Our crews walk outdoor switchyards to read meters and look for hot joints.
We want a wheeled inspection robot that patrols, maps the yard and aims two cameras.

1. 150 robots a year, each at most 20,000 euros to build, with at most 30,000 euros of tooling in all.
2. Our workshop does sheet metal, machining and plastic forming. It cannot cut gears.
3. Passes a 650 mm gate and turns round in a 1.2 m aisle. At most 1,000 mm long, 1,100 mm high with the cameras at any angle, and 85 kg.
4. Keeps all wheels on the ground over a 20 mm step, and its underside at least 75 mm up under any load.
5. Patrols at 1 m/s, for 6 hours per charge at 140 W average.
6. Charges itself at a dock designed with it. Exposed contacts are dead elsewhere.
7. Works in rain: IP54.
8. Carries a zoom camera (83 × 56 × 50 mm, 330 g), a thermal camera (83 × 44 × 44 mm, 230 g) and 1 kg to spare. Their axis is at least 750 mm up. They turn endlessly, tilt 80° both ways, and hold aim within 0.2° with power off.
9. Carries our lidar: 103 mm across, 72 mm high, one 1/4-20 screw, two 4 mm pins 88.9 mm apart.
10. Nothing breaks under 200 N from a hand on the camera head, 100 N on either camera housing, 200 N on the stop button, or 570 N on either end when it drives into a wall.
11. The stop button kills all motion and holds the robot still. Touching anything stops the robot before a hard part hits.
12. Computer, lidar and fuses can be changed in the yard with hand tools.

# The design

**What the yard asks**

Three cases size the robot: turning on the spot at 85 kg, a wall at 570 N, and a hand on the head. Energy is 140 W × 6 h = 840 Wh.

**Turning in a narrow aisle**

1. *Four driven wheels that steer by skidding.* With a 420 mm wheelbase, front wheels steered 30° turn about a point 420/tan 30° = 727 mm from the middle of the rear axle, so the robot cannot turn round in 1.2 m. Steering all four wheels adds four drives. Skidding sweeps a circle of about 1.0 m.

2. *Drive torque.* At 85 kg each wheel carries 208 N. With friction 0.8 and a 480 mm track, a turn needs at most 0.8 × 208 × 420/480 × 0.145 m = 21 N m. A bought 200 W gearmotor gives 0.64 × 40 × 0.9 = 23 N m, and 46 N m at peak. At 3,000 rpm the 290 mm tyre runs at 1.14 m/s. Each gearmotor has a spring brake that closes without power.

3. *The wheel runs in its own hub.* Skidding puts about 167 N sideways on the tyre, or 24 N m of bending. Two 6005 bearings, 28 mm apart, take it instead of the gearbox.

**Four wheels on uneven ground**

4. *Sprung arms.* A rigid frame would lift a wheel on a 20 mm step. With four springs, each wheel moves about 5 mm. Each 110 mm arm allows 10 mm up and 11 mm down.

5. *A link beside each arm.* If the gearmotor were fixed to the arm, 46 N m over 109 mm would put 420 N on a wheel whose spring gives about 115 N. So gearmotor and hub sit on a carrier that turns in the arm, and a parallel link 72 mm higher takes 46/0.072 = 640 N to the frame.

**A low, stiff middle**

6. *Two 12 mm 6061 side plates under a folded 3 mm 5052 tray.* The plates carry pivots, dampers and bumpers. A 48 V, 20 Ah battery (960 Wh) hangs between the pivot shafts, where its 10 kg helps against tipping.

7. *Bars at both ends.* They guard the gearmotors and are the lowest sprung parts. If 570 N meets one hanger at bar height, 220 mm below the rail's middle, the moment is 125 N m. The weakest section is the rail at a tapped hole: about 140 MPa if the tray takes no share, against 240 MPa yield.

8. *Hollow safety edges on both bumpers and both bars.* The upper ones lead the nose by 22 mm and the tail by 23 mm, for which the rear blade is 15 mm longer. They switch after 2 mm and yield 20 mm more.

**Cameras that hold still**

9. *A raked, welded mast between two service lids.* It puts the tilt axis at 866 mm. A 200 N push at the head's top, 933 mm up, gives 93 N m at the foot of the 60 × 40 × 3 mm tube, or 13 MPa if it comes from the side. The 8 mm top plate is worst, at its front screws: about 82 MPa, against roughly 100 MPa for welded 6061.

10. *Worm drives for pan and tilt.* Planetary gearboxes would need brakes to hold without power. A one-start worm of 13 mm pitch diameter has a 4.4° lead angle and locks while friction exceeds 0.077. Worm and throated bronze wheel are bought as a pair, as the shop cannot make them.
    - Pan: 0.1 kg m² brought to 35°/s in 0.1 s needs 0.6 N m; rated 3 N m.
    - Tilt: 1 kg at the front of a pod, 125 mm out, needs 1.2 N m; rated 4.5 N m.
    - Each stepper gives 0.26 N m × 100 = 26 N m before friction and speed losses.
    - Two 6805 bearings carry each axis. On pan, 200 N at tilt height loads the upper one with about 700 N.

11. *A slip ring in the pan axis.* A cable loop would have to unwind. The camera leads run through the hollow tilt shaft.

**Skin within the tooling money**

12. *Vacuum-formed 3 mm ASA panels.* An injection mould for a cover over 0.8 m long could take the whole tooling budget. ASA grows more than aluminium: over 611 mm between the outer side-panel screws and 40 K, about 1.8 mm. Holes of 7 mm for M5 screws give 1 mm each way.

13. *One bonded hood with two gasketed lids.* Deck, lenses and upper shell stay on for service. Each lid leaves 158 mm square, enough for the 150 × 130 mm computer.

**Making 150 a year**

- Tray, bridge, battery pan, brackets: laser-cut and folded 5052.
- Side plates, bumper parts, links: laser-cut 6061, then drilled, tapped or reamed.
- Swing arms, carriers, head sides: milled 6061.
- Hubs, neck, shafts, sleeves: turned. Axles are hardened 42CrMo4, because a seal runs on them at wheel speed.
- Rims: sand-cast A356, then turned; 600 a year repay a pattern. A loose ring lets the foam-filled tyre slide on.
- Head body and pod tubes: extruded 6063, with screw bosses in the section.
- Fascia, mast covers, small covers: printed PA12. Tail lenses: printed resin.
- Gaskets: laser-cut rubber and foam.
- Bought: gearmotors, dampers, bearings, steppers, worm pairs, slip ring, cameras, lidar, battery, converter, drivers, computer, safety relay and edges.

**Cables**

- One hybrid cable runs from each gearmotor, slack enough for the swing, through a split M20 gland in the tray.
- The drivers' battery power passes fuses and a contactor. The stop button opens a safety relay, which disables the drivers, drops the contactor and cuts the head motors' supply.
- The head plugs into two M12 sockets behind the mast covers; their pin counts differ.
- The charge controller keeps the three tail strips dead until docked.

**Assembly and service**

1. Fit nuts and glands to the tray, then side plates and pivot shafts.
2. Fit the four corners, links and dampers, then the front bumper.
3. Fit bridge, drivers, computer, power board and converter, then the rear bumper, the end bars and the lidar.
4. Fit nose, tail and side panels.
5. Bolt on the mast, plug in its leads, and lower the hood along its rake.
6. Build the head on a bench, bolt it on, plug it in and close the mast covers.
7. Close the lids, raise the battery on its pan, and fit the wheels.

The computer leaves through the rear lid; lidar, power board and its fuses through the front one. The battery's own fuse sits behind a side hatch. To change the battery, the robot must be raised about 110 mm.

**Check against the brief**

1. Cost: neither the build, against 20,000 euros, nor the tooling, against 30,000, is costed yet. Formed skins, printed covers and bought gears serve it.
2. Workshop limits: met for gears, which are bought; castings, extrusions and prints are ordered outside.
3. Size: met, at 550 mm wide (gate 650), 893 mm long (limit 1,000), 998 mm high at the worst tilt (limit 1,100), and a 1.02 m turning circle (aisle 1.2). Mass: estimated at 66.5 kg; the pieces may add up to 76 kg. To be weighed with the parts that points 10 and 11 add, ballasted to 82 kg, and the springs trimmed.
4. Ground: 20 mm step met. Clearance under the sprung parts: 98 mm standing and 88 mm with all four springs at full bump. The worst case is one end at full bump and the other at full droop. With 15 mm of bump it would leave 74 mm under the bar's edge, 1 mm too little, so the dampers stop each wheel after 10 mm, twice what the step needs: with the edge 138 mm beyond the axle, 98 − 10 − 138 × 21/420 = 81 mm. The 6 mm to spare must cover the tyres' squash, to be measured. The arm eyes stay 90 mm up.
5. Speed met, 1.14 m/s. Six hours met by calculation for a new battery, with 120 Wh left. Once age or cold takes more than 120/960 = 12.5% of its capacity they are missed, so the size to fit must be worked out for an old battery on the coldest patrol. The scanners and added weight of points 10 and 11 may draw at most 120/6 = 20 W more: to be measured.
6. Docking: open, as the robot has its contacts but the dock is still to be designed. It must reach the strips over the rear blade without pressing the edge. Dead contacts: to be tested.
7. IP54: to be tested.
8. Cameras: height met, 866 mm, and still 766 mm with the head lowered; endless pan and ±90° tilt met; both cameras fit their housings, 74 × 72 mm inside; 1 kg met, at 1.2 of the tilt drive's 4.5 N m. Worm play is set to 0.04 mm at 25 mm radius, 0.09°. Holding under vibration is to be tested.
9. Lidar: met, as its plinth has the 1/4-20 screw and two 4 mm pins 88.9 mm apart. The mast hides about 40° behind it.
10. Loads: 200 N on the head is met for mast strength but missed for tipping: a steady push of about 66.5 × 9.81 × 210/866 = 158 N tips the robot. The head must come down 100 mm, with angled plugs in the shorter mast, and low ballast bring the robot to 82 kg on stiffer springs: 82 × 9.81 × 210/766 = 221 N, but only 82 × 9.81 × 210/833 = 203 N at the head's top. Weight 3 mm off the middle uses that up, and the head sits 68 mm and the converter 235 mm behind it. So the ballast must lie far enough forward to centre the weight, the lean on the springs must be worked out, and a pull at the top must be tested. 570 N is met in hangers and rails. When the robot backs into a flat wall, the tail would touch about 100 mm before the rear bar, so the rear blade meets the wall first. It puts 570 × 0.13 = 74 N m on a hanger, less than the bar's 125 N m; the blade itself is to be tested. 100 N on the front of a camera housing puts 12.5 N m on a tilt drive with a peak rating of 8 N m, and, at the housing's outer edge, 100 × 0.148 = 15 N m on a pan drive with 6, which a hand's 200 N across the head's front edge loads with 200 × 0.09 = 18 N m: missed. Both worm wheels need clutches that slip at 5 N m. Stop button: to be tested.
11. Stop button: to be tested. Touch stop: missed at full speed, where even braking at 0.8 g takes 83 mm. The edges cover 0.3 m/s, so lidar and ultrasonic sensors must slow the robot first. Neither is a safety device: two scanners safety-rated for outdoor use, on opposite corners, must do it, and be costed first. A place for them behind the edges, with a view past the tyres, must still be found. In reverse the drivers always hold the robot to 0.3 m/s, and the rear edges meet a wall 23 mm before the tail. Braking at 0.8 g then takes 0.3²/(2 × 7.85) = 6 mm of the 20 mm that they yield, which leaves 14 mm, or 47 ms, for relay and drivers to act: to be tested. Missed also at the sides and at head height, where there is no edge. The scanners must also block turns into anything; whether they still allow a turn in the 1.2 m aisle, with under 0.1 m free on each side, is to be tested. The camera housings, which stand 36 mm ahead of the head, need edges clear of their windows, and the robot a third such scanner, tilted up ahead, to slow it to 0.3 m/s for whatever hangs at that height.
12. Service: access met, as the computer and the lidar's 136 × 154 mm shelf pass the 158 mm openings, and the battery's fuse has its hatch.

**Open points**

The model that follows lacks the lower head with its shorter mast, the ballast and stiffer springs, the clutches, the scanners, the edges on the camera housings and any larger battery that point 5 calls for.

Points 1, 5, 10 and 11, and the missing dock, hold up its release.

design.py (build123d, millimetres) builds the pieces and their assembly, and ends with product, the parts list, where each made piece names the folder of its shop programs. Its other words: bodies: what moves as one, the first standing still; joins: how the copies of a body hold; joints: a tree, each at 0 in the pose drawn; stops: copies that meet at the end of a range; loops: pins that close a linkage; couples: gears, screws, belts and cables; rolls: how it runs on the floor; springs: their two ends; cables: drawn only; order: each copy with the way it comes from, and how far; show: about six seconds of the product at work; along: threaded on before the wire is fixed; bends: pressed aside as the other moves; yearly: how many are made in a year; spec: the ratings, loads, sizes and flows of such a product; drives: what moves each axis; tools: tool points with their payload. Part 1 of 6:

FILE: design.py
"""Substation inspection robot: four sprung, driven wheels under a faceted shell, and a pan-tilt camera head on a raked mast."""

import functools
import math

from build123d import *


UP, DOWN = (Align.CENTER, Align.CENTER, Align.MIN), (Align.CENTER, Align.CENTER, Align.MAX)
FLIP = Rot(180, 0, 0)
SIDES = (1, -1)  # left, right
CLEAR = {3: 3.4, 4: 4.5, 5: 5.5, 6: 6.6, 8: 8.4}  # clearance holes
PITCH = {3: 0.5, 4: 0.7, 5: 0.8, 6: 1, 8: 1.25}
CLINCH = {4: (5.4, 7.9, 2), 5: (6.4, 8.7, 2), 6: (8.7, 11, 4)}  # self-clinching nuts: shank, body, height
SINK = 2.24  # ISO 10642 head, in diameters
LEAD_IN = 0.5
SEAT_PRESS = 0.01  # bearing seats, M7; between these and k5 shafts all ball bearings have C3 clearance
DOWEL_D, DOWEL_L, DOWEL_TIGHT, DOWEL_FREE = 4, 12, 3.99, 4.01  # ISO 2338, and its reamed holes
DIAMOND_SHANK, DIAMOND_D, DIAMOND_L, DIAMOND_LAND, DIAMOND_W = 4.01, 3.96, 5.5, 1, 3  # diamond pin: its m6 shank, then its head


def sin(degrees):
    return math.sin(math.radians(degrees))


def cos(degrees):
    return math.cos(math.radians(degrees))


def tan(degrees):
    return math.tan(math.radians(degrees))


def circle_of(diameter, count, start=0):
    return [(diameter / 2 * cos(start + k * 360 / count), diameter / 2 * sin(start + k * 360 / count)) for k in range(count)]


def grid_of(across, along, x=0, y=0):
    return [(x + i * across / 2, y + j * along / 2) for i in SIDES for j in SIDES]


def frame(origin, z_dir, x_dir=None):
    return Plane(origin=origin, x_dir=x_dir, z_dir=z_dir).location


def mirrored(half):
    """A plan outline from its left half."""
    return [*half, *[(x, -y) for x, y in half[::-1]]]


# ---- Running gear
WHEELBASE = 420
TRACK = 480
TYRE_D, TYRE_W, TREAD_BLOCKS = 290, 70, 44
AXLE_Z = TYRE_D / 2
RIM_D, RIM_W, BEAD_D, RIM_FLANGE = 215, 56, 203, 5  # 203 mm bead seat (ETRTO) of a 12 inch tyre
RIM_BORE, RIM_DRAFT, RING_D, RIM_ROOT_R = 194, 1, 201, 2
SPOKES, SPOKE_W, SPOKE_Z, SPOKE_TURN = 6, 12, (12, 24), 45
RIM_RIB_D, RIM_RIBS, RIM_BOLTS = 15, circle_of(192, SPOKES), circle_of(190, SPOKES)  # a rib behind each spoke takes a screw of the loose inner flange
BEAD_STRETCH, BEAD_SQUEEZE = 0.5, 1  # of the tyre, on its bed and at each flange
TIP_R, TIP_W, DISC_D, WINDOW_R = 84, 26, 84, 7
RIM_PAD_D, RIM_SEAT_Z, RIM_PAD_Z, RIM_POCKET_D = 60, 18, 26.5, 62
WHEEL_BOLTS = circle_of(44, SPOKES)
WHEEL_PILOT = 28
ARM_L, ARM_DROP, ARM_EYE, ARM_T, ARM_Y = 110, 8, 170, 20, 176  # swing arm
ARM_BOSS_R, ARM_HUB_R, ARM_EYE_R = 20, 55, 12
BUMP, DROOP = 5.2, 6  # degrees of swing: 10 mm up and 11 down at the wheel
PIVOT_X, PIVOT_Z = WHEELBASE / 2 - ARM_L * cos(ARM_DROP), AXLE_Z + ARM_L * sin(ARM_DROP)
PIVOT_D, PIVOT_L = 20, 405
BUSH_D, BUSH_FLANGE, BUSH_PRESS, END_FLOAT = 23, 1.5, 0.06, 0.1  # flanged polymer bush 20 x 23 x 11.5
THRUST_T, PIVOT_SHIM = 1.5, 0.5  # the shim is picked from 0.1 to 1 to leave the end float
HUB_Y = ARM_Y + ARM_T + BUSH_FLANGE + END_FLOAT
PIVOT_CLIP_Y = HUB_Y + THRUST_T + PIVOT_SHIM
# Gearmotor and hub sit on a carrier that turns in the arm's eye. A link, parallel to the arm and as long, leads the drive's torque to the frame, past the spring.
CARRIER_D, CARRIER_FLANGE, CARRIER_T, CARRIER_BUSH_D = 90, 100, 10, 95
LINK_UP, LINK_W, LINK_T, LINK_BUSH = 72, 22, 8, (14, 1)
SLEEVE_D, SLEEVE_COLLAR, SLEEVE_WASHER, LINK_COLLAR = 12, 20, 2, 2  # an eye turns on a steel sleeve that an M8 screw clamps by its wide collar
GEAR_D, GEAR_PILOT, GEAR_SHAFT, GEAR_WALL = 60, 40, 14, 10  # 60 mm planetary gearbox flange
GEAR_BOLTS = circle_of(52, 4, 45)
GEAR_Y, GEAR_L, MOTOR_L = HUB_Y - GEAR_WALL, 76, 104
MOTOR_PLUG, MOTOR_PLUG_L, BRAKE_LEVER = (60, 0, -108), 45, (82, 0, -144)  # from the gearbox's face
KEY_W, KEY_IN_SHAFT, KEY_IN_HUB = 5, 3, 2.3  # DIN 6885, 5 x 5
HUB_L, HUB_D, HUB_FLANGE, HUB_FLANGE_T = 51, 58, CARRIER_FLANGE, 8
HUB_SPIGOT, HUB_RECESS, HUB_BEARING_D = 66, 3, 47
HUB_BORE = HUB_BEARING_D - SEAT_PRESS
HUB_BOLTS = circle_of(78, 6, 30)
HUB_BEARINGS, HUB_BEARING_W, HUB_SEAL = (2, 30), 12, 43.5  # 6005 bearings and seal, from the flange's face
HUB_CLIPS = (HUB_BEARINGS[0] + HUB_BEARING_W, HUB_BEARINGS[1] - 1.75)
HUB_SLEEVE = (25.2, 29.5, HUB_BEARINGS[1] - HUB_CLIPS[0])  # between the inner rings: bore, outside, length
AXLE_D, AXLE_LAND, AXLE_FLANGE, AXLE_FLANGE_T, AXLE_END, AXLE_HOLLOW = 25.01, 30, 58, 8, -1.5, 18
AXLE_FACE, AXLE_KEYED = TRACK / 2 + RIM_SEAT_Z - HUB_Y, 26
AXLE_CLIP = HUB_BEARINGS[0] - 1.25
DAMPER_Y, DAMPER_TOP = 146, (222, 328)  # the strut leans to pass the gearbox
DAMPER_SEAT, DAMPER_CAP, SPRING_L, SPRING_D, SPRING_WIRE = 38, 105, 115, 28, 3
SPRING_FREE, SPRING_COILS = 136, 14
BUFFER, EYE_W = (7.8, 18, 36), 14  # bump stop on the rod: bore, outside, length
EYE_PIN, EYE_PIN_L, EYE_SUNK = 10, 50, 7  # ISO 7379 shoulder screw, let into the arm
CORNERS = {"front left": (1, 1), "front right": (1, -1), "rear left": (-1, 1), "rear right": (-1, -1)}


def damper_foot(swing=0):
    return PIVOT_X + ARM_EYE * cos(swing - ARM_DROP), PIVOT_Z + ARM_EYE * sin(swing - ARM_DROP)


DAMPER_L = math.dist(damper_foot(), DAMPER_TOP)
DAMPER_IN, DAMPER_OUT = DAMPER_L - math.dist(damper_foot(BUMP), DAMPER_TOP), math.dist(damper_foot(-DROOP), DAMPER_TOP) - DAMPER_L
PISTON_T, PISTON_TOP = 8, DAMPER_CAP - 8 - DAMPER_OUT

# ---- Chassis
SHEET, BEND_R = 3, 4
BELLY_Z, TRAY_Z = 135, 342
TRAY_TOP = TRAY_Z + SHEET
TRAY_GAP, LIP_T, LIP_W, LIP_PRESS = 11, 1.5, 25, 0.5  # from the tray to the skirt, and the rubber lip that closes it
PLATE_T, PLATE_OUT = 12, ARM_Y - BUSH_FLANGE - END_FLOAT
PLATE_MID, PLATE_IN = PLATE_OUT - PLATE_T / 2, PLATE_OUT - PLATE_T
BOX_X, RAIL_X, RAIL_ROOT, RAIL_TIP = 125, 345, 286, 315
PLATE_SCREWS_X, PAN_SCREWS_X, PAN_END_Z = [s * x for s in SIDES for x in (35, 110, 190, 322)], (-65, 0, 65), (244, 270)
HATCH_W, HATCH_H, HATCH_T, HATCH_Z = 100, 114, 2, 195
HATCH_HOLES, HATCH_WINDOW = grid_of(86, 96), (70, 80)
BATTERY, PAN_DRAINS = (164, 280, 150), [(s * 105, 0) for s in SIDES]
BATTERY_BOLTS, PAN_KEY_X = [(40, 115), *grid_of(120, 230)[1:]], 32  # an odd bolt and two dowels let pack and pan in one way round only
PAN_GRIP, PAN_GRIP_Z = (90, 26), 235  # a hand hole in each end wall
BATTERY_BOSS = (28, 18, 36)  # plug and fuse holder, one behind each hatch
BATTERY_LINK, BATTERY_LINK_X = (16, 18, 20), -25  # socket of its CAN link, behind the left hatch
BRIDGE_X, BRIDGE_Y, BRIDGE_TOP, BRIDGE_FOOT = (-305, 260), 100, 462, 28
BRIDGE_BOLTS = [(x, s * (BRIDGE_Y + 18)) for x in (-285, -98, 98, 240) for s in SIDES]
LEG_Z, LEG_PORT, UNIT_FOOT = 405, (26, 56), 3
AIR_WINDOW = (80, 72)  # faces the fan
DRIVER, DRIVER_BOLTS = (150, 80, 32), grid_of(136, 56)
RADIO, RADIO_X, RADIO_BOLTS = (90, 70, 26), -165, [(-35, 0), (35, 0)]
FAN, FAN_BORE, FAN_X, FAN_BOLTS = (60, 25), 57, 195, grid_of(50, 50)  # 60 mm fan
COMPUTER, COMPUTER_X, COMPUTER_BOLTS = (150, 130, 55), -162, grid_of(130, 100)
COMPUTER_STANDOFF, COMPUTER_OPENING = (7.1, 8), (170, 144)
CONVERTER, CONVERTER_X, CONVERTER_BOLTS = (190, 170, 68), -235, grid_of(160, 140)
IMU, IMU_X, IMU_BOLTS = (46, 46, 20), 300, [(0, -17), (0, 17)]
CONTACTOR, CONTACTOR_AT, CONTACTOR_BOLTS = (64, 40, 55), (32, 5), [(-25, 0), (25, 0)]
CHOPPER, CHOPPER_AT, CHOPPER_BOLTS = (50, 90, 18), (295, -78), [(0, -38), (0, 38)]  # the tray is its heat sink
DRAIN_HOLE, TRAY_DRAINS = 8, grid_of(670, 250)
BOARD_T, STANDOFF_D, STANDOFF_L = 1.6, 4.2, 10
POWER_BOARD, POWER_X, POWER_HOLES = (140, 110), 195, grid_of(130, 100)
POWER_PLUGS = {"battery": (-55, 28), "contactor": (-11.5, 5), "coil": (2, 17), "chopper": (10, 2), "left driver": (-25, 42), "right driver": (-25, -42), "converter": (-57, -25), "computer": (-58, 2),
               "computer supply": (-11, -48), "mast": (-43, 48), "safety relay": (-1, 48), "fan": (20, 48), "switch": (2, -48), "lidar": (20, -48), "left tail lamp": (38, 48),
               "right tail lamp": (38, -48), "left headlamp": (62, 38), "right headlamp": (62, -38)}
GROMMET, GLAND_HOLE = (12, 8, 16), 12.2  # grommet: hole, bore, flange; M12 cable glands
MOTOR_GLANDS, BATTERY_GLAND, TAIL_GLAND = [(sx * 150, sy * 146) for sx, sy in CORNERS.values()], (0, 147), (-360, -65)
SONAR_GLANDS, LAMP_GLANDS, EDGE_GLAND = [(360, s * 45) for s in SIDES], [(345, s * 85) for s in SIDES], (340, 0)
BATTERY_LINK_GLAND, CHARGER_LINK_GLAND, REAR_EDGE_GLAND = (-104, 147), (-360, 65), (-352, 108)
GLANDS = [*SONAR_GLANDS, *LAMP_GLANDS, EDGE_GLAND, BATTERY_LINK_GLAND, CHARGER_LINK_GLAND, REAR_EDGE_GLAND]
SPLIT_GLANDS, SPLIT_GLAND_HOLE = [*MOTOR_GLANDS, BATTERY_GLAND, TAIL_GLAND], 20.3  # M20: the plug passes hole and nut, and the gland closes round its cable
BLADE_ROOT, BLADE_SLOPE, BLADE_L, BLADE_T = (340, 229), 17, 75, 10
BLADE_W, BLADE_STRAIGHT, BLADE_SWEEP, BLADE_BOW_R, BLADE_WING = 530, 400, 18, 250, (24, 190)  # straight across the nose, with a swept wing ahead of each tyre
REAR_REACH = 15  # the rear blade is this much longer, to meet a wall before the tail does
BUMPER_T, BUMPER_BOLTS, BLADE_BOLTS_X = 10, [(x, (RAIL_TIP + TRAY_Z) / 2) for x in (249, 291, 333)], (9, 23)
BUMPER_Y = PLATE_IN - BUMPER_T / 2
EDGE_DEPTH, EDGE_WALL, EDGE_FOOT, EDGE_LIP = 30, 2, 6, 8  # hollow: it switches after 2 mm and gives 20 more
SKID_X, SKID_Z, SKID_L, SKID_W = 324, 100, 390, 22  # a bar across each end guards the gearmotors, and is lower than they are over the whole swing
SKID_FOOT, SKID_LUG_W, SKID_BOLTS_X = (287, SKID_X - EDGE_LIP - 1), 24, (294, 308)

# ---- Skin: a facet is a point and an outward normal, on the left side
WALL, SKIN_R, SEAM, TAPE = 3, 9, 2, 3  # foam tape is squeezed into each seam
FORMED_STRAY = 0.12  # of the face of a formed sheet that is off the tool
CREASE_Z, NOSE_X, TAIL_X = 403, 417, -420
FENDER_Y, WAIST_Y, NOSE_Y, TAIL_Y = 245, 237, 181, 178
FENDER_X, WAIST_X = (-325, -110, 125, 328), (-62, 85)
CREASE = [(TAIL_X, 0), (TAIL_X, TAIL_Y), (FENDER_X[0], FENDER_Y), (FENDER_X[1], FENDER_Y), (WAIST_X[0], WAIST_Y), (WAIST_X[1], WAIST_Y),
          (FENDER_X[2], FENDER_Y), (FENDER_X[3], FENDER_Y), (NOSE_X, NOSE_Y), (NOSE_X, 0)]
FACETS = ("tail", "tail corner", "rear fender", "rear step", "waist", "front step", "front fender", "nose corner", "nose")
SKIRT_LEAN = (-9.5, 0, -6, -6, -6, -6, -6, -6, -18)  # degrees from upright
SHOULDER_LEAN = (43, 31, 36.5, 36.5, 36.5, 36.5, 36.5, 49, 51)


def facets(leans):
    out = {}
    for name, a, b, lean in zip(FACETS, CREASE, CREASE[1:], leans):
        along = (Vector(b) - Vector(a)).normalized()
        out[name] = Vector(*a, CREASE_Z), Vector(-along.Y * cos(lean), along.X * cos(lean), sin(lean))
    return out


def on_facet(facet, z, along, side=1, depth=0):
    """A frame on a facet, its z outward and its y uphill; along is x on a flank and y on an end."""
    point, normal = facet
    point = point - normal * depth
    if abs(normal.Y) > abs(normal.X):
        spot = Vector(along, point.Y - (normal.X * (along - point.X) + normal.Z * (z - point.Z)) / normal.Y, z)
    else:
        spot = Vector(point.X - normal.Z * (z - point.Z) / normal.X, along, z)
    normal = Vector(normal.X, side * normal.Y, normal.Z)
    return frame((spot.X, side * spot.Y, z), normal, Vector(0, 0, 1).cross(normal))


SKIRT, SHOULDER = facets(SKIRT_LEAN), facets(SHOULDER_LEAN)
ARCH_LIP_SLOPE, ARCH_LIP_H = 20, 2  # the outer end of each arch has a raised lip: its foot line (x, z) on each facet
ARCH_LIPS = {1: [("front fender", (300, 302), (325, 302)), ("nose corner", (325, 302), (366, 246))],
             -1: [("rear fender", (-331, 291), (-300, 291)), ("tail corner", (-348, 287), (-331, 291)), ("tail corner", (-371, 256), (-348, 287))]}
SEAM_X, NOSE_Z, TAIL_Z, SILL_Z, ARCH_Z, ARCH_R = (-372, 345), 243, 254, 262, 320, 8
ARCHES = [(-380, TAIL_Z), (-362, TAIL_Z), (-343, 278), (-305, 282), (-297, ARCH_Z), (-112, ARCH_Z), (-90, SILL_Z), (80, SILL_Z), (102, ARCH_Z), (287, ARCH_Z), (329, 284), (353, 251)]
PANEL_SCREWS = [("rear fender", 310, -313), ("front fender", 327, 298), *[("waist", 273, x) for x in (-46, 8, 62)]]
END_SCREWS = [(z, s * 85) for z in (322, 278) for s in SIDES]
SHELL_SCREW_X, SHELL_SCREW_Z, SKIN_HOLE = 175, 432, 7  # wide holes let the plastic grow on the metal
SHELL_SCREWS = [("front fender", SHELL_SCREW_Z, SHELL_SCREW_X), ("rear fender", SHELL_SCREW_Z, -SHELL_SCREW_X), ("front fender", 421, 277), ("tail corner", 421, -342)]
SCOOP_W, SCOOP_L, SCOOP_DEPTH, SCOOP_SLOPE = 14, 14, 3, 30  # one screw on each side of the shell lies in a scoop
SCOOP_AT = [on_facet(SHOULDER["front fender"], SHELL_SCREW_Z, SHELL_SCREW_X, s) for s in SIDES]
SILL_LIP = [(on_facet(SKIRT["waist"], SILL_Z + 4.5, 0).position, Vector(0, cos(20), sin(20))), (on_facet(SKIRT["waist"], SILL_Z, 0, depth=-1.5).position, SKIRT["waist"][1])]
GUARD_AT, GUARD_T, GUARD_OUTLINE = (300, 370), 3, [(-4, -44), (28, 56), (12, 61), (-3, 20), (-17, -33)]  # on each corner of the nose
TAB_W, END_TAB_W, CORNER_TAB_W, TAB_GAP = 30, 50, 18, 0.5
VENTS, VENT_X, VENT_PITCH, VENT_RAKE, VENT_Z, VENT_W = 6, -38, 14, 20, (432, 452), 5
MESH = (112, 40, 0.8)
DECK_Z, DECK_KNEE_X, DECK_FALL, SPINE_Y, SPINE_H, DECK_BEVEL, DECK_NOSE = 490, 95, 6, 108, 4, 14, (356, 462)
SPINE_SLOPE, DECK_GAP = 32, 1.5
DECK_OUTLINE = mirrored([(-369, 125), (-300, 203), (FENDER_X[1], 203), (WAIST_X[0], 193), (WAIST_X[1], 193), (FENDER_X[2], 206), (298, 223), (363, 160), (369, 115)])
FALL = Vector(tan(DECK_FALL), 0, 0)
DECK_TOP = [(Vector(DECK_KNEE_X, 0, DECK_Z), (Vector(0, 0, 1) + f).normalized()) for f in (Vector(), FALL)] + [(Vector(DECK_NOSE[0], 0, DECK_NOSE[1]), Vector(1, 0, 1).normalized())]
DECK_BEVELS = [(Vector(DECK_KNEE_X, SPINE_Y + 2 * SPINE_H, DECK_Z - SPINE_H), (Vector(0, tan(DECK_BEVEL), 1) + f).normalized()) for f in (Vector(), FALL)]
TAIL_RAMP = (Vector(SEAM_X[0], 0, 455), Vector(-sin(7), 0, cos(7)))
SHELL_LIDS = [(p - n * (WALL + DECK_GAP), n) for p, n in DECK_BEVELS + DECK_TOP] + [TAIL_RAMP]
SHELL_OPENING = (-335, 305, 165)
LENS_OUTLINE = [(-365, 0.05), (-365, 123), (-307, 189), (-302, 184), (-358, 120), (-358, 0.05)]
BEAD_LINE, BEAD_W = mirrored([*LENS_OUTLINE[1:3], (FENDER_X[1], 189), (WAIST_X[0], 184), (295, 184), (335, 140)]), 10  # sealant under the deck and the lenses
TAIL_STRIP_Z = 470
STOP_X, STOP_HOLE, STOP_TRAVEL = -281, 22.3, 4  # 22 mm control unit (IEC 60947-5-1)
SADDLE_POSTS, STOP_POSTS = [(x, s * 82) for x in (-40, 62) for s in SIDES], [(STOP_X, s * 36) for s in SIDES]
DECK_SCREWS, DECK_HOLE = SADDLE_POSTS + STOP_POSTS, 6
ANTENNA_X, ANTENNA_Z, ANTENNA_LEAN, ANTENNA_L, ANTENNA_HOLE = -281, 479, 12, 238, 12.5
LIDAR_X, LIDAR_Z, LIDAR_D, LIDAR_H = 203, 475, 103, 72
LIDAR_PINS, PLINTH_BOLTS, LIDAR_LEAD = [(0, -44.45), (0, 44.45)], [(-24, -24), (24, 24)], (-32, 0)  # puck lidar base: 1/4-20 and two dowels
COLLAR_Z, COLLAR_D, COLLAR_SLOPE = 488, 114, 35
PLINTH_D, PLINTH_RIM, PLINTH_SPOT, LIDAR_SEAL_T = 114, 4, (12, 1.5), 8
SHELF, SHELF_BOLTS, POWER_OPENING = (124, 260, 77), grid_of(104, 138, 188), (160, 116)  # lifts off with the lidar and opens the power board
LID, LID_R, LID_GAP, LID_CLEAR, LID_X = 184, 12, 0.5, 158, (COMPUTER_X, 200)  # flush service lids over the computer and the power board
LID_FRAME, LID_BOSS, LID_INSERT, LID_SCREWS = 204, (8, 7.5), (3, 4, 5), grid_of(171, 90) + grid_of(90, 171)  # insert: thread, outside, length
LID_GASKET_T, LID_GASKET_GAP, PLINTH_HOLE = 1.5, 1, PLINTH_D + 4
FASCIA_Z, FASCIA_HALF, FASCIA_SIDE = 300, 165, 22
FASCIA_PROFILE = [(-60, 0), (-56, 13), (-7, 22), (54, 15), (65, 0)]  # up the nose, out from it
FASCIA_SEAT, SONAR_SEAT, LEAD_HOLE = 6, 7, 10
SONAR_D, SONAR_L, NOSE_SONAR, TAIL_SONAR_Y = 18, 14, (403, 45, 320), 95
LAMP, LAMP_AT = (24, 58, 4), (137, 16)
TAIL_POD_T, TAIL_POD_Z, TAIL_POD_SCREW_Y, SWITCH_D, SWITCH_Y = 11, 384, 50, 16, 18
TAIL_POD_SLOPE, TAIL_POD_WING_T, TAIL_POD_WING = 60, 6, [(-407, 402), (-410, 380), (-418, 365)]  # its ends wrap round the corners of the tail
CHARGE_PLATE, CHARGE_Z = (200, 68, 7), 300
STRIP, STRIP_PITCH, STRIP_SUNK, STRIP_HOLE_X = (110, 12, 6), 18, 3, 42
STRIP_ROWS = (-STRIP_PITCH, 0, STRIP_PITCH)
STRIP_HOLES = [(s * STRIP_HOLE_X, y) for y in STRIP_ROWS for s in SIDES]
# Each lead's lug is clamped metal to metal, on a brass post that passes the plate freely, under a conical spring washer.
TERMINAL_X, TERMINAL_POST, TERMINAL_WASHER = -14, (4.3, 8, 5), (4.3, 9, 1)  # bore, outside, height
LUG_RING, LUG_BARREL_D, LUG_REACH = (4.3, 8.5, 0.8), 4, (7, 18)  # M4 ring terminal, drawn with its wire in the barrel
LUG_MOUTH = (LUG_REACH[1], 0, (LUG_BARREL_D + LUG_RING[2]) / 2)
TERMINAL_WINDOW, TERMINAL_ROOM, TERMINAL_FLANGE, TERMINAL_LEAD_D, TERMINAL_LEAD_X = (44, 56), 14, 5, 3, 15
TERMINALS, TERMINAL_LEADS = [[(x, y) for y in STRIP_ROWS] for x in (TERMINAL_X, TERMINAL_LEAD_X)]

# ---- Mast
PAN_X = -68
MAST_OUTLINE = [(-64, 470), (102, 470), (85, 530), (43, 721), (-122, 748), (-123, 703), (-78, 684)]
MAST_RADII = (0, 0, 60, 16, 12, 11, 14)
MAST_HALF, MAST_BEVEL, MAST_FOOT_Z = 42, 9, DECK_Z + 3.5
BOOT_X, BOOT_T, BOOT_PRESS = (-66, 96), 5, 0.5  # foam under the covers
COVER_LAP, COVER_DRAIN = (4, 1.5, 0.3), (8, 5)  # lip behind the covers' seam: width, thickness, play; notch at its foot
MAST_RIB = [(-66, 538), (-72, 540), (-82, 668), (-75, 672)]
MAST_FIELD, MAST_FIELD_DEPTH = [(-46, 470), (82, 470), (67, 526), (29, 705), (-62, 720)], 0.8  # sunk into each side
MAST_TUBE, MAST_LEAN, MAST_PLATE_T = (60, 40, 3), 10, 8
MAST_LOW, MAST_HIGH, MAST_TOP_X = BRIDGE_TOP + MAST_PLATE_T, 706, -5
MAST_FOOT, MAST_TOP = (-44, 85, 35), (-100, 31, 31)
SADDLE, SADDLE_T = (-52, 88, 92), 10  # carries the mast out to the legs of the bridge
MAST_BOLTS, MAST_LEAD, MAST_GROMMET = grid_of(108, 54, 22), (-18, 0), (20, 15, 25)
MAST_CABLES = {"power": (5, 3.5), "data": (5, -3.5)}  # thickness, and place in the grommet
SOCKET_Z, SOCKET_PLATE, SOCKET_PLATE_T, SOCKET_SPOTS = 565, (-36, 0, 29), 4, [(-20, s * 15) for s in SIDES]  # the head plugs in behind the mast covers
SOCKET_D, SOCKET_FACE, SOCKET_TAIL, PLUG_THREAD, PLUG_D, PLUG_L = 16, 10, 13, (12, 8), 15, 45  # M12 circular connectors (IEC 61076-2-101)
MAST_SCREW_Z, MAST_BOSS_D, MAST_SEAT, MAST_SPIGOT_HOLE = (530, 665), 14, 4, 10


def mast_x(z):
    return MAST_TOP_X + (MAST_HIGH - z) * tan(MAST_LEAN)


# ---- Head
HEAD_Z, HEAD_L, HEAD_H, HEAD_R, HEAD_WALL, HEAD_FLOOR = 763, 180, 170, 8, 4, 8
HEAD_HALF, SIDE_T, SIDE_PAD, SIDE_BEVEL = 65, 6, 2, 2
GASKET_T, GASKET_GAP = 1, 0.8
SIDE_GASKET_T, SIDE_GAP, SIDE_STOP_D = 1.5, 1, 8  # soft foam; at each screw the plate comes down on a steel ring in it
BODY_HALF = HEAD_HALF - SIDE_T - SIDE_GAP
HEAD_PORT, HEAD_PORTS = 11, grid_of(HEAD_L - 14, HEAD_H - 14, 0, HEAD_H / 2)
TILT_Z, TILT_POSE = 866, 3
TILT_UP = TILT_Z - HEAD_Z
SHAFT_D, SHAFT_BORE, HEAD_BEARING_D, HEAD_BEARING_W = 25.01, 14, 37, 7  # 6805 bearings
SLIDE_BORE, HEAD_SEAT_D = 25.04, HEAD_BEARING_D - SEAT_PRESS
SIDE_SEATS = {1: HEAD_SEAT_D, -1: HEAD_BEARING_D + 0.01}  # the right side slides off its bearing
WAVE_SPRING = (31, 36.5, 1.2)  # behind the right bearing, which floats: bore, outside, fitted height
NECK_D, NECK_L, NECK_SPIGOT, NECK_BOLTS, NECK_GRIP = 62, 38, 44, circle_of(52, 4, 45), 12
NECK_RING, NECK_RING_Z, NECK_RING_GROOVE = (41, 1.5), 2.5, (41.6, 2)  # O-ring on the spigot
BEARING_TOP, SPACER_T = 6, 1  # heights in a worm drive count from the face that its block stands on
NECK_BEARINGS = (-30, HEAD_FLOOR + BEARING_TOP - HEAD_BEARING_W)
NECK_CLIPS, NECK_SEAL = (NECK_BEARINGS[0] + HEAD_BEARING_W, NECK_BEARINGS[1] - 1.5), -37
PAN_SLEEVE = (25.1, 27.6, NECK_BEARINGS[1] - NECK_CLIPS[0])  # between the inner rings: bore, outside, length
SPINDLE_Z, SPINDLE_FLANGE, SPINDLE_FLANGE_T, SPINDLE_LAND, SPINDLE_BOLTS = MAST_HIGH + MAST_PLATE_T, 60, 8, 28, circle_of(46, 4, 45)
SPINDLE_DOWELS = [(0, 24), (0, -21)]  # the head goes back on at the same heading, one way round only
MAST_DOWELS = [(PAN_X + y, x) for x, y in SPINDLE_DOWELS]
PAN_BASE = HEAD_Z + HEAD_FLOOR - SPINDLE_Z
SLIP_D, SLIP_L, SLIP_SUNK, SLIP_STUB = 22, 33, 14, (7.8, 9)  # capsule slip ring
STEM_D, STEM_WALL, STEM_FLAT = 10, 1, (3.5, 5)  # the tube that turns its rotor
MODULE, TEETH, WORM_D, BACKLASH = 1, 50, 13, 0.02  # the backlash comes off both worm and wheel
WORM_LEAD = math.pi * MODULE  # a lead angle of 4.4 degrees, which locks itself
WORM_Y, WORM_Z, WORM_THREAD, WORM_JOURNAL, WORM_ENDS = (MODULE * TEETH + WORM_D) / 2, 32, 12, 8.005, (-34, 52)
WORM_FLAT = (35, 3.5)
WHEEL_FACE, WHEEL_HUB, WHEEL_OUTSIDE = 10, 36, 53
WHEEL_LOW, WHEEL_HIGH = BEARING_TOP + SPACER_T, WORM_Z + WHEEL_FACE / 2
WHEEL_KEY, WHEEL_KEY_Z = 20, 22
WHEEL_LOCKS, WHEEL_LOCK_Z, WHEEL_LOCK_L = (-60, 60), 18, 6  # set screws, in degrees from the key
RING_OD, RING_T, NUT_T = 41, 10, 7
RING_HIGH = WHEEL_HIGH + RING_T
BLOCK_X, BLOCK_GAP, BLOCK_Y, BLOCK_H, BLOCK_BASE, BLOCK_NOTCH = 30, 22, (16, 47), 43, 14, 25
BLOCK_BOLTS, BLOCK_PLATE_BOLTS = [(s * 12, 39) for s in SIDES], [(23, 11), (40, 11)]
# The block swings on one dowel; two opposed set screws grip the other and move the worm 0.2 either way, to set the backlash and take up wear. Its two screws then clamp it.
BLOCK_DOWELS, BLOCK_DOWEL_OUT, BLOCK_DOWEL_ROOM, BLOCK_SCREW_HOLE = [(s * 26, 39) for s in SIDES], 6, 5, 5.8
MESH_SCREW, MESH_SCREW_Z, MESH_KEY_HOLE = (3, 6), 3.5, (4, 13)
READER_BOLTS, READER_H, READER_GAP = [(-26, 20), (-26, 43)], 14, 0.5
WORM_BEARING, WORM_SHIM = (19, 6, 22, 1.5), 0.2  # F698: outside, width, flange, flange width; the shim takes out the end play
WORM_SEAT_D = WORM_BEARING[0] - SEAT_PRESS / 2
WORM_SHOULDER = BLOCK_X + WORM_BEARING[3] - WORM_BEARING[1] - 0.05
WORM_CLIP = BLOCK_X + WORM_BEARING[3] + 0.05
BELT_C, BELT_ANGLE, BELT_W, PULLEY_X, PULLEY_TEETH = 36.4, 65, 6, 35, (20, 40)
STEPPER_AT = (WORM_Y + BELT_C * cos(BELT_ANGLE), WORM_Z + BELT_C * sin(BELT_ANGLE))
STEPPER_S, STEPPER_L, STEPPER_PLUG, STEPPER_BOLTS = 42.3, 34, 5, grid_of(31, 31)  # NEMA 17
YOKE_T, YOKE_PLAY = 1.5, 0.4
SIDE_BASE = HEAD_HALF - SIDE_T - SIDE_PAD
SIDE_BOSS, SIDE_SEAL, SIDE_LIP, SIDE_COUNTERBORE = 45, (35, 5), 27, (11, 3)
HEAD_BOARD, HEAD_BOARD_X, HEAD_BOARD_HOLES, HEAD_STANDOFF = (100, 54), -51, grid_of(68, 44), 8
BRACKET_Y, BRACKET_W, BRACKET_TOP, BRACKET_FOOT, BRACKET_WINDOW = -31, 56, 41, (42, 18), (63, 20, 34)
HEAD_PLUGS = {"ring power": (-43, 9), "ring bus": (-20, 17), "pan motor": (43, 7), "tilt motor": (-32, 6), "pan encoder": (-43, -9), "tilt encoder": (-22, -16),
              "microphone": (34, 9), "thermal camera": (22, 17), "zoom camera": (22, 3)}
MIC_AT, MIC_D = (-62, 0), 10
POD_W, POD_H, POD_R, POD_WALL, POD_X, POD_GAP = 80, 78, 5, 3, (-97, 117), 3
POD_Y = HEAD_HALF + POD_GAP + POD_W / 2
POD_PORT, POD_PORTS = 8, grid_of(POD_H - 11, POD_W - 11)
POD_HUB, POD_HUB_L, POD_SPIGOT, POD_HUB_BOLTS, POD_KEY, POD_SEAL_D = 58, 16, 34, circle_of(50, 4, 45), 12, 41
SHAFT_END = HEAD_HALF + POD_GAP + POD_WALL + POD_HUB_L
SHAFT_COLLAR, SHAFT_STEPS = 28.5, (BEARING_TOP - SIDE_BASE + WAVE_SPRING[2], SIDE_BASE - RING_HIGH)
SHAFT_KEYS = [(SIDE_BASE - WHEEL_KEY_Z, WHEEL_KEY), *[(s * (SHAFT_END - POD_HUB_L / 2 - 1), POD_KEY) for s in SIDES]]
SHAFT_PORT, PORT_TURN, PORT_BUSH = (-20, 14), 45, (12.4, 13.9, 5)
TILT_END, END_STOP_R, END_SLOT = 95, 25, (9.5, 2.8)  # a screw head on each pod runs in an arc slot of the side plate
CAP_T, FRONT_T, BEZEL_T = 4, 6, 2
WINDOW_D, WINDOW_T, APERTURE = 56, 3, 48
CAMERA_X, CAMERA_BOLTS = (30, 113), [(42, -12), (42, 12), (74, 0)]


# ---- Sketch and feature helpers
def half_section(*outlines):
    """The section of a round piece, from (radius, height) points."""
    with BuildSketch(Plane.XZ) as section:
        Polygon(*[p for outline in outlines for p in outline], align=None)
    return section.sketch


def rounded_outline(points, radii):
    with BuildSketch() as outline:
        Polygon(*points, align=None)
        for point, radius in zip(points, radii if isinstance(radii, (list, tuple)) else [radii] * len(points)):
            if radius:
                fillet(outline.vertices().sort_by_distance((*point, 0))[0], radius)
    return outline.sketch


def pin(diameter, length, at):
    """The room of a round hole that goes in from the frame at."""
    return Solid.make_cylinder(diameter / 2, length, Plane(at * FLIP))


def drilled(diameter, depth, at):
    """A blind hole, with the drill's point."""
    return pin(diameter, depth, at) + Solid.make_cone(diameter / 2, 0, 0.3 * diameter, Plane(at * Pos(0, 0, -depth) * FLIP))


def tapped(size, depth, at):
    """A blind tapped hole: the thread, then three pitches of core hole."""
    return pin(size, depth, at) + drilled(size - PITCH[size], depth + 3 * PITCH[size], at)


def sunk(size, length, at):
    return pin(CLEAR[size], length, at) + Solid.make_cone(SINK * size / 2, 0, SINK * size / 2, Plane(at * FLIP))


def slot(length, depth, at):
    """A parallel key's seat, along the x of its frame."""
    with BuildSketch() as seat:
        SlotOverall(length, KEY_W)
    return at * Solid.extrude(seat.sketch.face(), (0, 0, depth))


def hub_keyway(bore, low, high):
    return Solid.make_box(bore / 2 + KEY_IN_HUB, KEY_W + 0.04, high - low, Plane((0, -KEY_W / 2 - 0.02, low)))


def groove(radius, floor, start, width):
    return [(radius, start), (floor, start), (floor, start + width), (radius, start + width)]


def tab_legs(tab):
    """A tab is (x, y, heading, width, legs), each leg (flat length, bend after it). Gives each leg's frame, on its underside."""
    x, y, heading, _, legs = tab
    at, out = Pos(x, y) * Rot(0, 0, heading), []
    for length, angle in legs:
        out.append(at)
        lever = SHEET + BEND_R if angle > 0 else -BEND_R
        at = at * Pos(length, 0, lever) * Rot(0, -angle, 0) * Pos(0, 0, -lever)
    return out


def bent(tab):
    """The flats and bends of a tab."""
    width, solids = tab[3], []
    for at, (length, angle) in zip(tab_legs(tab), tab[4]):
        solids.append(Solid.make_box(length, width, SHEET, Plane(at * Pos(0, -width / 2))))
        if angle:
            end = at * Face(Wire.make_polygon([(length, -width / 2, 0), (length, width / 2, 0), (length, width / 2, SHEET), (length, -width / 2, SHEET)]))
            hinge = Axis((length, 0, SHEET + BEND_R if angle > 0 else -BEND_R), (0, -math.copysign(1, angle), 0)).located(at)
            solids.append(Solid.revolve(end, abs(angle), hinge))
    return solids


def setback(angle):
    return (SHEET + BEND_R) * tan(abs(angle) / 2)


def hull(planes, inset):
    """What lies inside all these facets and their mirror images."""
    with BuildPart() as block:
        with Locations((0, 0, 360)):
            Box(1100, 700, 320)
        for point, normal in planes:
            for s in SIDES if abs(normal.Y) > 1e-6 else (1,):
                outward = Vector(normal.X, s * normal.Y, normal.Z)
                split(bisect_by=Plane(Vector(point.X, s * point.Y, point.Z) - outward * inset, z_dir=outward), keep=Keep.BOTTOM)
    return block.part


def proud(name, height):
    """A facet of the skirt, moved outward."""
    point, normal = SKIRT[name]
    return point + normal * height, normal


def ramp(name, start, end, slope):
    """A facet that rises out of the skirt from a line, which runs anticlockwise round the raised field."""
    a, b = [on_facet(SKIRT[name], z, along).position for along, z in (start, end)]
    normal = SKIRT[name][1]
    return a, normal * cos(slope) + (b - a).normalized().cross(normal) * sin(slope)


def arch_lip(end, inset):
    faces = [proud(name, ARCH_LIP_H) for name in dict.fromkeys(name for name, *_ in ARCH_LIPS[end])]
    return hull([*faces, *[ramp(*line, ARCH_LIP_SLOPE) for line in ARCH_LIPS[end]], proud("nose" if end > 0 else "tail", -5), (Vector(end * WHEELBASE / 2, 0, 0), Vector(-end, 0, 0))], inset)


def waisted(sides, lids, inset):
    """The body between the facets: a waist and two fenders."""
    ends = [sides[n] for n in ("tail", "tail corner", "nose corner", "nose")] + lids
    with BuildPart() as body:
        add(hull([*ends, sides["waist"]], inset))
        add(hull([*ends, sides["rear fender"], sides["rear step"]], inset))
        add(hull([*ends, sides["front fender"], sides["front step"]], inset))
    return body.part


def sharp_edges(body, floor):
    """The edges above floor at which the facets turn by more than 25 degrees."""
    faces = {}
    for face in body.faces():
        for edge in face.edges():
            faces.setdefault(edge, []).append(face)
    return [e for e, (a, b) in faces.items() if a.normal_at().get_angle(b.normal_at()) > 25 and min(a.center().Z, b.center().Z) > floor]


@functools.cache
def skirt_body(inset):
    with BuildPart() as body:
        add(waisted(SKIRT, [], inset))
        fillet([e for e in sharp_edges(body.part, 0) if e.bounding_box().size.Z > 100], SKIN_R - inset)
        add(hull(SILL_LIP, inset) & Solid.make_box(FENDER_X[2] - FENDER_X[1], 2 * FENDER_Y, CREASE_Z, Plane((FENDER_X[1], -FENDER_Y, 0))))
        add([arch_lip(end, inset) for end in SIDES])
        with Locations((0, 0, NOSE_Z - 20)):
            Box(1000, 600, CREASE_Z - NOSE_Z + 40, align=UP, mode=Mode.INTERSECT)
    return body.part


@functools.cache
def shell_body(inset):
    with BuildPart() as body:
        add(waisted(SHOULDER, SHELL_LIDS, inset))
        split(bisect_by=Plane.XY.offset(CREASE_Z - 10))
        fillet(sharp_edges(body.part, CREASE_Z - 9), SKIN_R - inset)
        for at in SCOOP_AT:
            for rise in (0, SCOOP_DEPTH + 1):
                with BuildSketch(Plane(at * Pos(0, -SCOOP_L / 2, rise - SCOOP_DEPTH - inset))):
                    SlotCenterToCenter(SCOOP_L, SCOOP_W + 2 * (inset * tan(SCOOP_SLOPE / 2) + rise / tan(SCOOP_SLOPE)), rotation=90)
            loft(mode=Mode.SUBTRACT)
    return body.part


@functools.cache
def deck_body(inset):
    with BuildPart() as body:
        edge = SPINE_Y - inset * tan(SPINE_SLOPE / 2)
        with BuildSketch(Plane((DECK_KNEE_X, 0, DECK_Z - inset), (0, 1, 0), (1, 0, 0)), mode=Mode.PRIVATE) as spine:
            add(rounded_outline([(-edge - 20 / tan(SPINE_SLOPE), -20), (edge + 20 / tan(SPINE_SLOPE), -20), (edge, 0), (-edge, 0)], (0, 0, SKIN_R - inset, SKIN_R - inset)))
        for direction in ((-1, 0, 0), (cos(DECK_FALL), 0, -sin(DECK_FALL))):
            extrude(spine.sketch, amount=500, dir=direction)
        add(hull([*DECK_BEVELS, *[(p - n * (SPINE_H / 2), n) for p, n in DECK_TOP[:2]]], inset))
        split(bisect_by=Plane(DECK_TOP[2][0] - DECK_TOP[2][1] * inset, z_dir=DECK_TOP[2][1]), keep=Keep.BOTTOM)
    return body.part


# ---- Chassis pieces
def skirt_plan(z, gap):
    """The corners of a level line that runs this far inside the skirt."""
    lines = []
    for point, normal in SKIRT.values():
        level = math.hypot(normal.X, normal.Y)
        lines.append((normal.X / level, normal.Y / level, (normal.dot(point) - normal.Z * z - WALL) / level - gap))
    return mirrored([((c * e - b * f) / (a * e - b * d), (a * f - c * d) / (a * e - b * d)) for (a, b, c), (d, e, f) in zip(lines, lines[1:])])[::-1]


def skirt_tab(name, along, width, low, side=1):
    """A tray tab that is bent down against the inside of a skirt facet."""
    lean = SKIRT_LEAN[FACETS.index(name)]
    corner, angle = on_facet(SKIRT[name], TRAY_TOP, along, side, WALL).position, 90 - lean
    legs = [(TRAY_GAP - setback(angle), -angle), ((TRAY_TOP - low) / cos(lean) - setback(angle), 0)]
    if name in ("nose", "tail"):
        return corner.X - math.copysign(TRAY_GAP, corner.X), along, 0 if corner.X > 0 else 180, width, legs
    return along, corner.Y - side * TRAY_GAP, 90 * side, width, legs


def shell_seat(name, z, x, side=1):
    return on_facet(SHOULDER[name], z, x, side) * Pos(0, 0, -SCOOP_DEPTH if x == SHELL_SCREW_X else 0)


def shell_tab(name, z, x, width, side):
    """A tray tab that rises along the skirt to the inside of the shoulder."""
    out, lean = -SKIRT_LEAN[FACETS.index(name)], SHOULDER_LEAN[FACETS.index(name)]
    outward = Vector(SKIRT[name][1].X, SKIRT[name][1].Y, 0).normalized()
    root = on_facet(SKIRT[name], TRAY_TOP, x, depth=WALL).position.dot(outward) - TRAY_GAP
    corner = on_facet(SKIRT[name], TRAY_Z, x, depth=WALL + TAB_GAP).position.dot(outward)
    seat = (shell_seat(name, z, x) * Pos(0, 0, -WALL)).position
    across, up, foot = seat.dot(outward) - corner, seat.Z - TRAY_Z, seat + outward * (root - seat.dot(outward))
    rise, run = (across * cos(lean) + up * sin(lean)) / sin(lean + out), (up * sin(out) - across * cos(out)) / sin(lean + out)
    first, second = setback(90 - out), setback(lean + out)
    return foot.X, side * foot.Y, side * outward.get_angle(Vector(1, 0, 0)), width, [(corner - first - root, 90 - out), (rise - first - second, lean + out), (run - second + 10, 0)]


SHELL_TABS = [shell_tab(*screw, width, s) for screw, width in zip(SHELL_SCREWS, (TAB_W, TAB_W, CORNER_TAB_W, CORNER_TAB_W)) for s in SIDES]
TRAY_TABS = [*SHELL_TABS, *[skirt_tab(name, x, width, z - 9, s) for (name, z, x), width in zip(PANEL_SCREWS, (TAB_W, CORNER_TAB_W)) for s in SIDES],
             *[skirt_tab("waist", PANEL_SCREWS[3][2], 130, SILL_Z + 2, s) for s in SIDES],
             *[skirt_tab(name, y, END_TAB_W, z - 10) for name in ("nose", "tail") for z, y in END_SCREWS[2:]]]
PANEL_AT = [on_facet(SKIRT[name], z, x, s) for s in SIDES for name, z, x in PANEL_SCREWS]
NOSE_AT, TAIL_AT = [[on_facet(SKIRT[name], z, y) for z, y in END_SCREWS] for name in ("nose", "tail")]
SHELL_AT = [shell_seat(*screw, s) for s in SIDES for screw in SHELL_SCREWS]
SKIN_AT = PANEL_AT + NOSE_AT + TAIL_AT + SHELL_AT
PLATE_BOLTS = [(x, s * PLATE_MID) for s in SIDES for x in PLATE_SCREWS_X]


def moved(points, x, y=0):
    return [(u + x, v + y) for u, v in points]


TOP_UNIT_BOLTS = moved(CONTACTOR_BOLTS, *CONTACTOR_AT) + moved(CHOPPER_BOLTS, *CHOPPER_AT) + moved(IMU_BOLTS, IMU_X)


def make_tray():
    with BuildPart() as tray:
        with BuildSketch():
            Polygon(*skirt_plan(TRAY_TOP, TRAY_GAP), align=None)
            for points, d in ((PLATE_BOLTS, CLEAR[6]), (BRIDGE_BOLTS, CLINCH[6][0]), (GLANDS, GLAND_HOLE), (SPLIT_GLANDS, SPLIT_GLAND_HOLE), (TRAY_DRAINS, DRAIN_HOLE),
                              (moved(POWER_HOLES, POWER_X), STANDOFF_D), (moved(COMPUTER_BOLTS, COMPUTER_X), COMPUTER_STANDOFF[0]), (moved(CONVERTER_BOLTS, CONVERTER_X) + TOP_UNIT_BOLTS, CLINCH[4][0])):
                with Locations(*points):
                    Circle(d / 2, mode=Mode.SUBTRACT)
        extrude(amount=SHEET)
        add([solid for tab in TRAY_TABS for solid in bent(tab)])
        add([pin(CLINCH[5][0], 2 * WALL + SHEET, Pos(0, 0, -TRAY_Z) * at) for at in SKIN_AT], mode=Mode.SUBTRACT)
    return tray.part


def skirt_band(z, outer, inner):
    """A strip that follows the skirt all round."""
    with BuildSketch() as band:
        add(rounded_outline(skirt_plan(z, outer), SKIN_R - WALL - outer))
        add(rounded_outline(skirt_plan(z, inner), SKIN_R - WALL - 1), mode=Mode.SUBTRACT)
    return band.sketch


def make_splash_lip():
    """It is stuck on 1.5 further out and curls against the skirt; drawn flat"""
    with BuildPart() as lip:
        extrude(skirt_band(TRAY_TOP, -LIP_PRESS, LIP_W - LIP_PRESS), LIP_T)
        with Locations(*[tab_legs(tab)[0] * Pos(tab[4][0][0], 0) for tab in SHELL_TABS]):
            Box(TRAY_GAP, TAB_W, LIP_T, align=(Align.MIN, Align.CENTER, Align.MIN), mode=Mode.SUBTRACT)
    return lip.part


PLATE_OUTLINE = [(-BOX_X, BELLY_Z + SHEET), (BOX_X, BELLY_Z + SHEET), (BOX_X, RAIL_ROOT), (DAMPER_TOP[0] - 30, RAIL_TIP), (RAIL_X, RAIL_TIP), (RAIL_X, TRAY_Z),
                 (-RAIL_X, TRAY_Z), (-RAIL_X, RAIL_TIP), (30 - DAMPER_TOP[0], RAIL_TIP), (-BOX_X, RAIL_ROOT)]

PLATE_TAPS = [*[(6, 15, frame((x, TRAY_Z, PLATE_T / 2), (0, 1, 0))) for x in PLATE_SCREWS_X],
              *[(5, 12, frame((x, BELLY_Z + SHEET, PLATE_T / 2), (0, -1, 0))) for x in PAN_SCREWS_X],
              *[(5, 12, frame((s * BOX_X, z, PLATE_T / 2), (s, 0, 0))) for s in SIDES for z in PAN_END_Z]]
PLATE_THROUGH = [*[(8, (s * x, z)) for s in SIDES for x, z in (DAMPER_TOP, (PIVOT_X, PIVOT_Z + LINK_UP))], *[(6, (s * x, z)) for s in SIDES for x, z in BUMPER_BOLTS], *[(4, p) for p in moved(HATCH_HOLES, 0, HATCH_Z)]]
PIVOT_LOCKS = [frame((s * PIVOT_X, BELLY_Z + SHEET, PLATE_T / 2), (0, -1, 0)) for s in SIDES]
PIVOT_HOLE = PIVOT_D + 0.02
PAN_KEY_AT, PAN_KEY_SUNK = frame((PAN_KEY_X, BELLY_Z + SHEET, PLATE_T / 2), (0, -1, 0)), DOWEL_L - SHEET - 1


def side_plate_outline():
    with BuildSketch() as outline:
        add(rounded_outline(PLATE_OUTLINE, 6))
        with Locations((0, HATCH_Z)):
            RectangleRounded(*HATCH_WINDOW, 8, mode=Mode.SUBTRACT)
    return outline.sketch


def make_side_plate():
    with BuildPart() as plate:
        extrude(side_plate_outline(), PLATE_T)
        add([pin(d, PLATE_T, Pos(*p, PLATE_T)) for d, p in PLATE_THROUGH + [(PIVOT_HOLE, (s * PIVOT_X, PIVOT_Z)) for s in SIDES]], mode=Mode.SUBTRACT)
        add([tapped(*hole) for hole in PLATE_TAPS] + [pin(6, PIVOT_Z - BELLY_Z - SHEET, at) for at in PIVOT_LOCKS], mode=Mode.SUBTRACT)
        add(drilled(DOWEL_TIGHT, DOWEL_L, PAN_KEY_AT), mode=Mode.SUBTRACT)
    return plate.part


PAN_TABS = [(s * (BOX_X - BEND_R - 1), 0, 90 - 90 * s, 2 * PLATE_OUT, [(1, 90), (TRAY_Z - 1 - BELLY_Z - setback(90), 0)]) for s in SIDES]
PAN_AT = [*[Pos(x, s * PLATE_MID, BELLY_Z) * FLIP for s in SIDES for x in PAN_SCREWS_X],
          *[frame((e * (BOX_X + SHEET), s * PLATE_MID, z), (e, 0, 0)) for e in SIDES for s in SIDES for z in PAN_END_Z]]


def make_battery_pan():
    """A drained guard; the battery has a sealed case of its own."""
    with BuildPart() as pan:
        with BuildSketch():
            Rectangle(2 * PAN_TABS[0][0], 2 * PLATE_OUT)
            with Locations(*BATTERY_BOLTS, *PAN_DRAINS):
                Circle(CLEAR[6] / 2, mode=Mode.SUBTRACT)
            with Locations(*[(PAN_KEY_X, s * PLATE_MID) for s in SIDES]):
                Circle(CLEAR[5] / 2, mode=Mode.SUBTRACT)
        extrude(amount=SHEET)
        add([solid for tab in PAN_TABS for solid in bent(tab)])
        with BuildSketch(Plane.YZ):
            with Locations((0, PAN_GRIP_Z - BELLY_Z)):
                SlotOverall(*PAN_GRIP)
        extrude(amount=2 * BOX_X, both=True, mode=Mode.SUBTRACT)
        add([pin(CLEAR[5], SHEET, Pos(0, 0, -BELLY_Z) * at) for at in PAN_AT], mode=Mode.SUBTRACT)
        with Locations(*[(0, s * PLATE_MID, RAIL_ROOT - 6 - BELLY_Z) for s in SIDES]):
            Box(3 * BOX_X, PLATE_T + 2, 100, align=UP, mode=Mode.SUBTRACT)  # clears the rails
    return pan.part


def make_hatch():
    with BuildPart() as hatch:
        with BuildSketch():
            RectangleRounded(HATCH_W, HATCH_H, 3)
            with Locations(*HATCH_HOLES):
                Circle(CLEAR[4] / 2, mode=Mode.SUBTRACT)
        extrude(amount=HATCH_T)
    return hatch.part


BRIDGE_MID, BRIDGE_L, BRIDGE_Z = sum(BRIDGE_X) / 2, BRIDGE_X[1] - BRIDGE_X[0], BRIDGE_TOP - SHEET
BRIDGE_TABS = [(BRIDGE_MID, s * (BRIDGE_Y - setback(90) - 1), 90 * s, BRIDGE_L,
                [(1, -90), (BRIDGE_TOP - TRAY_TOP - 2 * setback(90), 90), (BRIDGE_FOOT - BEND_R, 0)]) for s in SIDES]
LEGS = [frame((0, s * BRIDGE_Y, LEG_Z), (0, s, 0), (-s, 0, 0)) for s in SIDES]
DRIVER_AT = LEGS
RADIO_AT = [leg * Pos(-s * RADIO_X, 0) for s, leg in zip(SIDES, LEGS)]  # safety relay left, radio right
FAN_AT, DUCT_AT = [leg * Pos(-s * FAN_X, 0) for s, leg in zip(SIDES, LEGS)]
UNIT_BOLT_AT = [at * Pos(*p) for units, bolts in ((DRIVER_AT, DRIVER_BOLTS), (RADIO_AT, RADIO_BOLTS)) for at in units for p in bolts]
FAN_BOLT_AT = [FAN_AT * Pos(*p) for p in FAN_BOLTS]
LEG_PORTS = [leg * Pos(-s * x, 0) for s, leg in zip(SIDES, LEGS) for x in (-98, 102)]


def make_bridge():
    drop = Pos(0, 0, -BRIDGE_Z)
    with BuildPart() as bridge:
        with BuildSketch():
            with Locations((BRIDGE_MID, 0)):
                Rectangle(BRIDGE_L, 2 * BRIDGE_TABS[0][1])
            for points, d in ((MAST_BOLTS, CLEAR[6]), (SADDLE_POSTS, CLEAR[5]), (STOP_POSTS + SHELF_BOLTS, CLINCH[5][0]), ([MAST_LEAD], MAST_GROMMET[0]), ([(STOP_X, 0)], STOP_HOLE + 6)):
                with Locations(*points):
                    Circle(d / 2, mode=Mode.SUBTRACT)
            for x, size in zip(LID_X, (COMPUTER_OPENING, POWER_OPENING)):
                with Locations((x, 0)):
                    RectangleRounded(*size, 8, mode=Mode.SUBTRACT)  # the unit below lifts out
        extrude(amount=SHEET)
        add([solid for tab in BRIDGE_TABS for solid in bent(tab)])
        add([pin(CLINCH[4][0], SHEET, drop * at) for at in UNIT_BOLT_AT + FAN_BOLT_AT] + [pin(FAN_BORE, SHEET, drop * FAN_AT)], mode=Mode.SUBTRACT)
        add([pin(CLEAR[6], SHEET, drop * Pos(*p, TRAY_TOP + SHEET)) for p in BRIDGE_BOLTS], mode=Mode.SUBTRACT)
        for at, size in [(DUCT_AT, AIR_WINDOW), *[(at, LEG_PORT) for at in LEG_PORTS]]:
            with BuildSketch(Plane(drop * at)):
                RectangleRounded(*size, 8)
            extrude(amount=-SHEET, mode=Mode.SUBTRACT)
    return bridge.part


def flat_plate(sizes, thickness, holes):
    """A plate from x0 to x1, y to each side, with round holes."""
    x0, x1, y = sizes
    with BuildPart() as plate:
        with BuildSketch():
            add(rounded_outline(mirrored([(x1, y), (x0, y)]), 7))
            for d, p in holes:
                with Locations(p):
                    Circle(d / 2, mode=Mode.SUBTRACT)
        extrude(amount=thickness)
    return plate.part
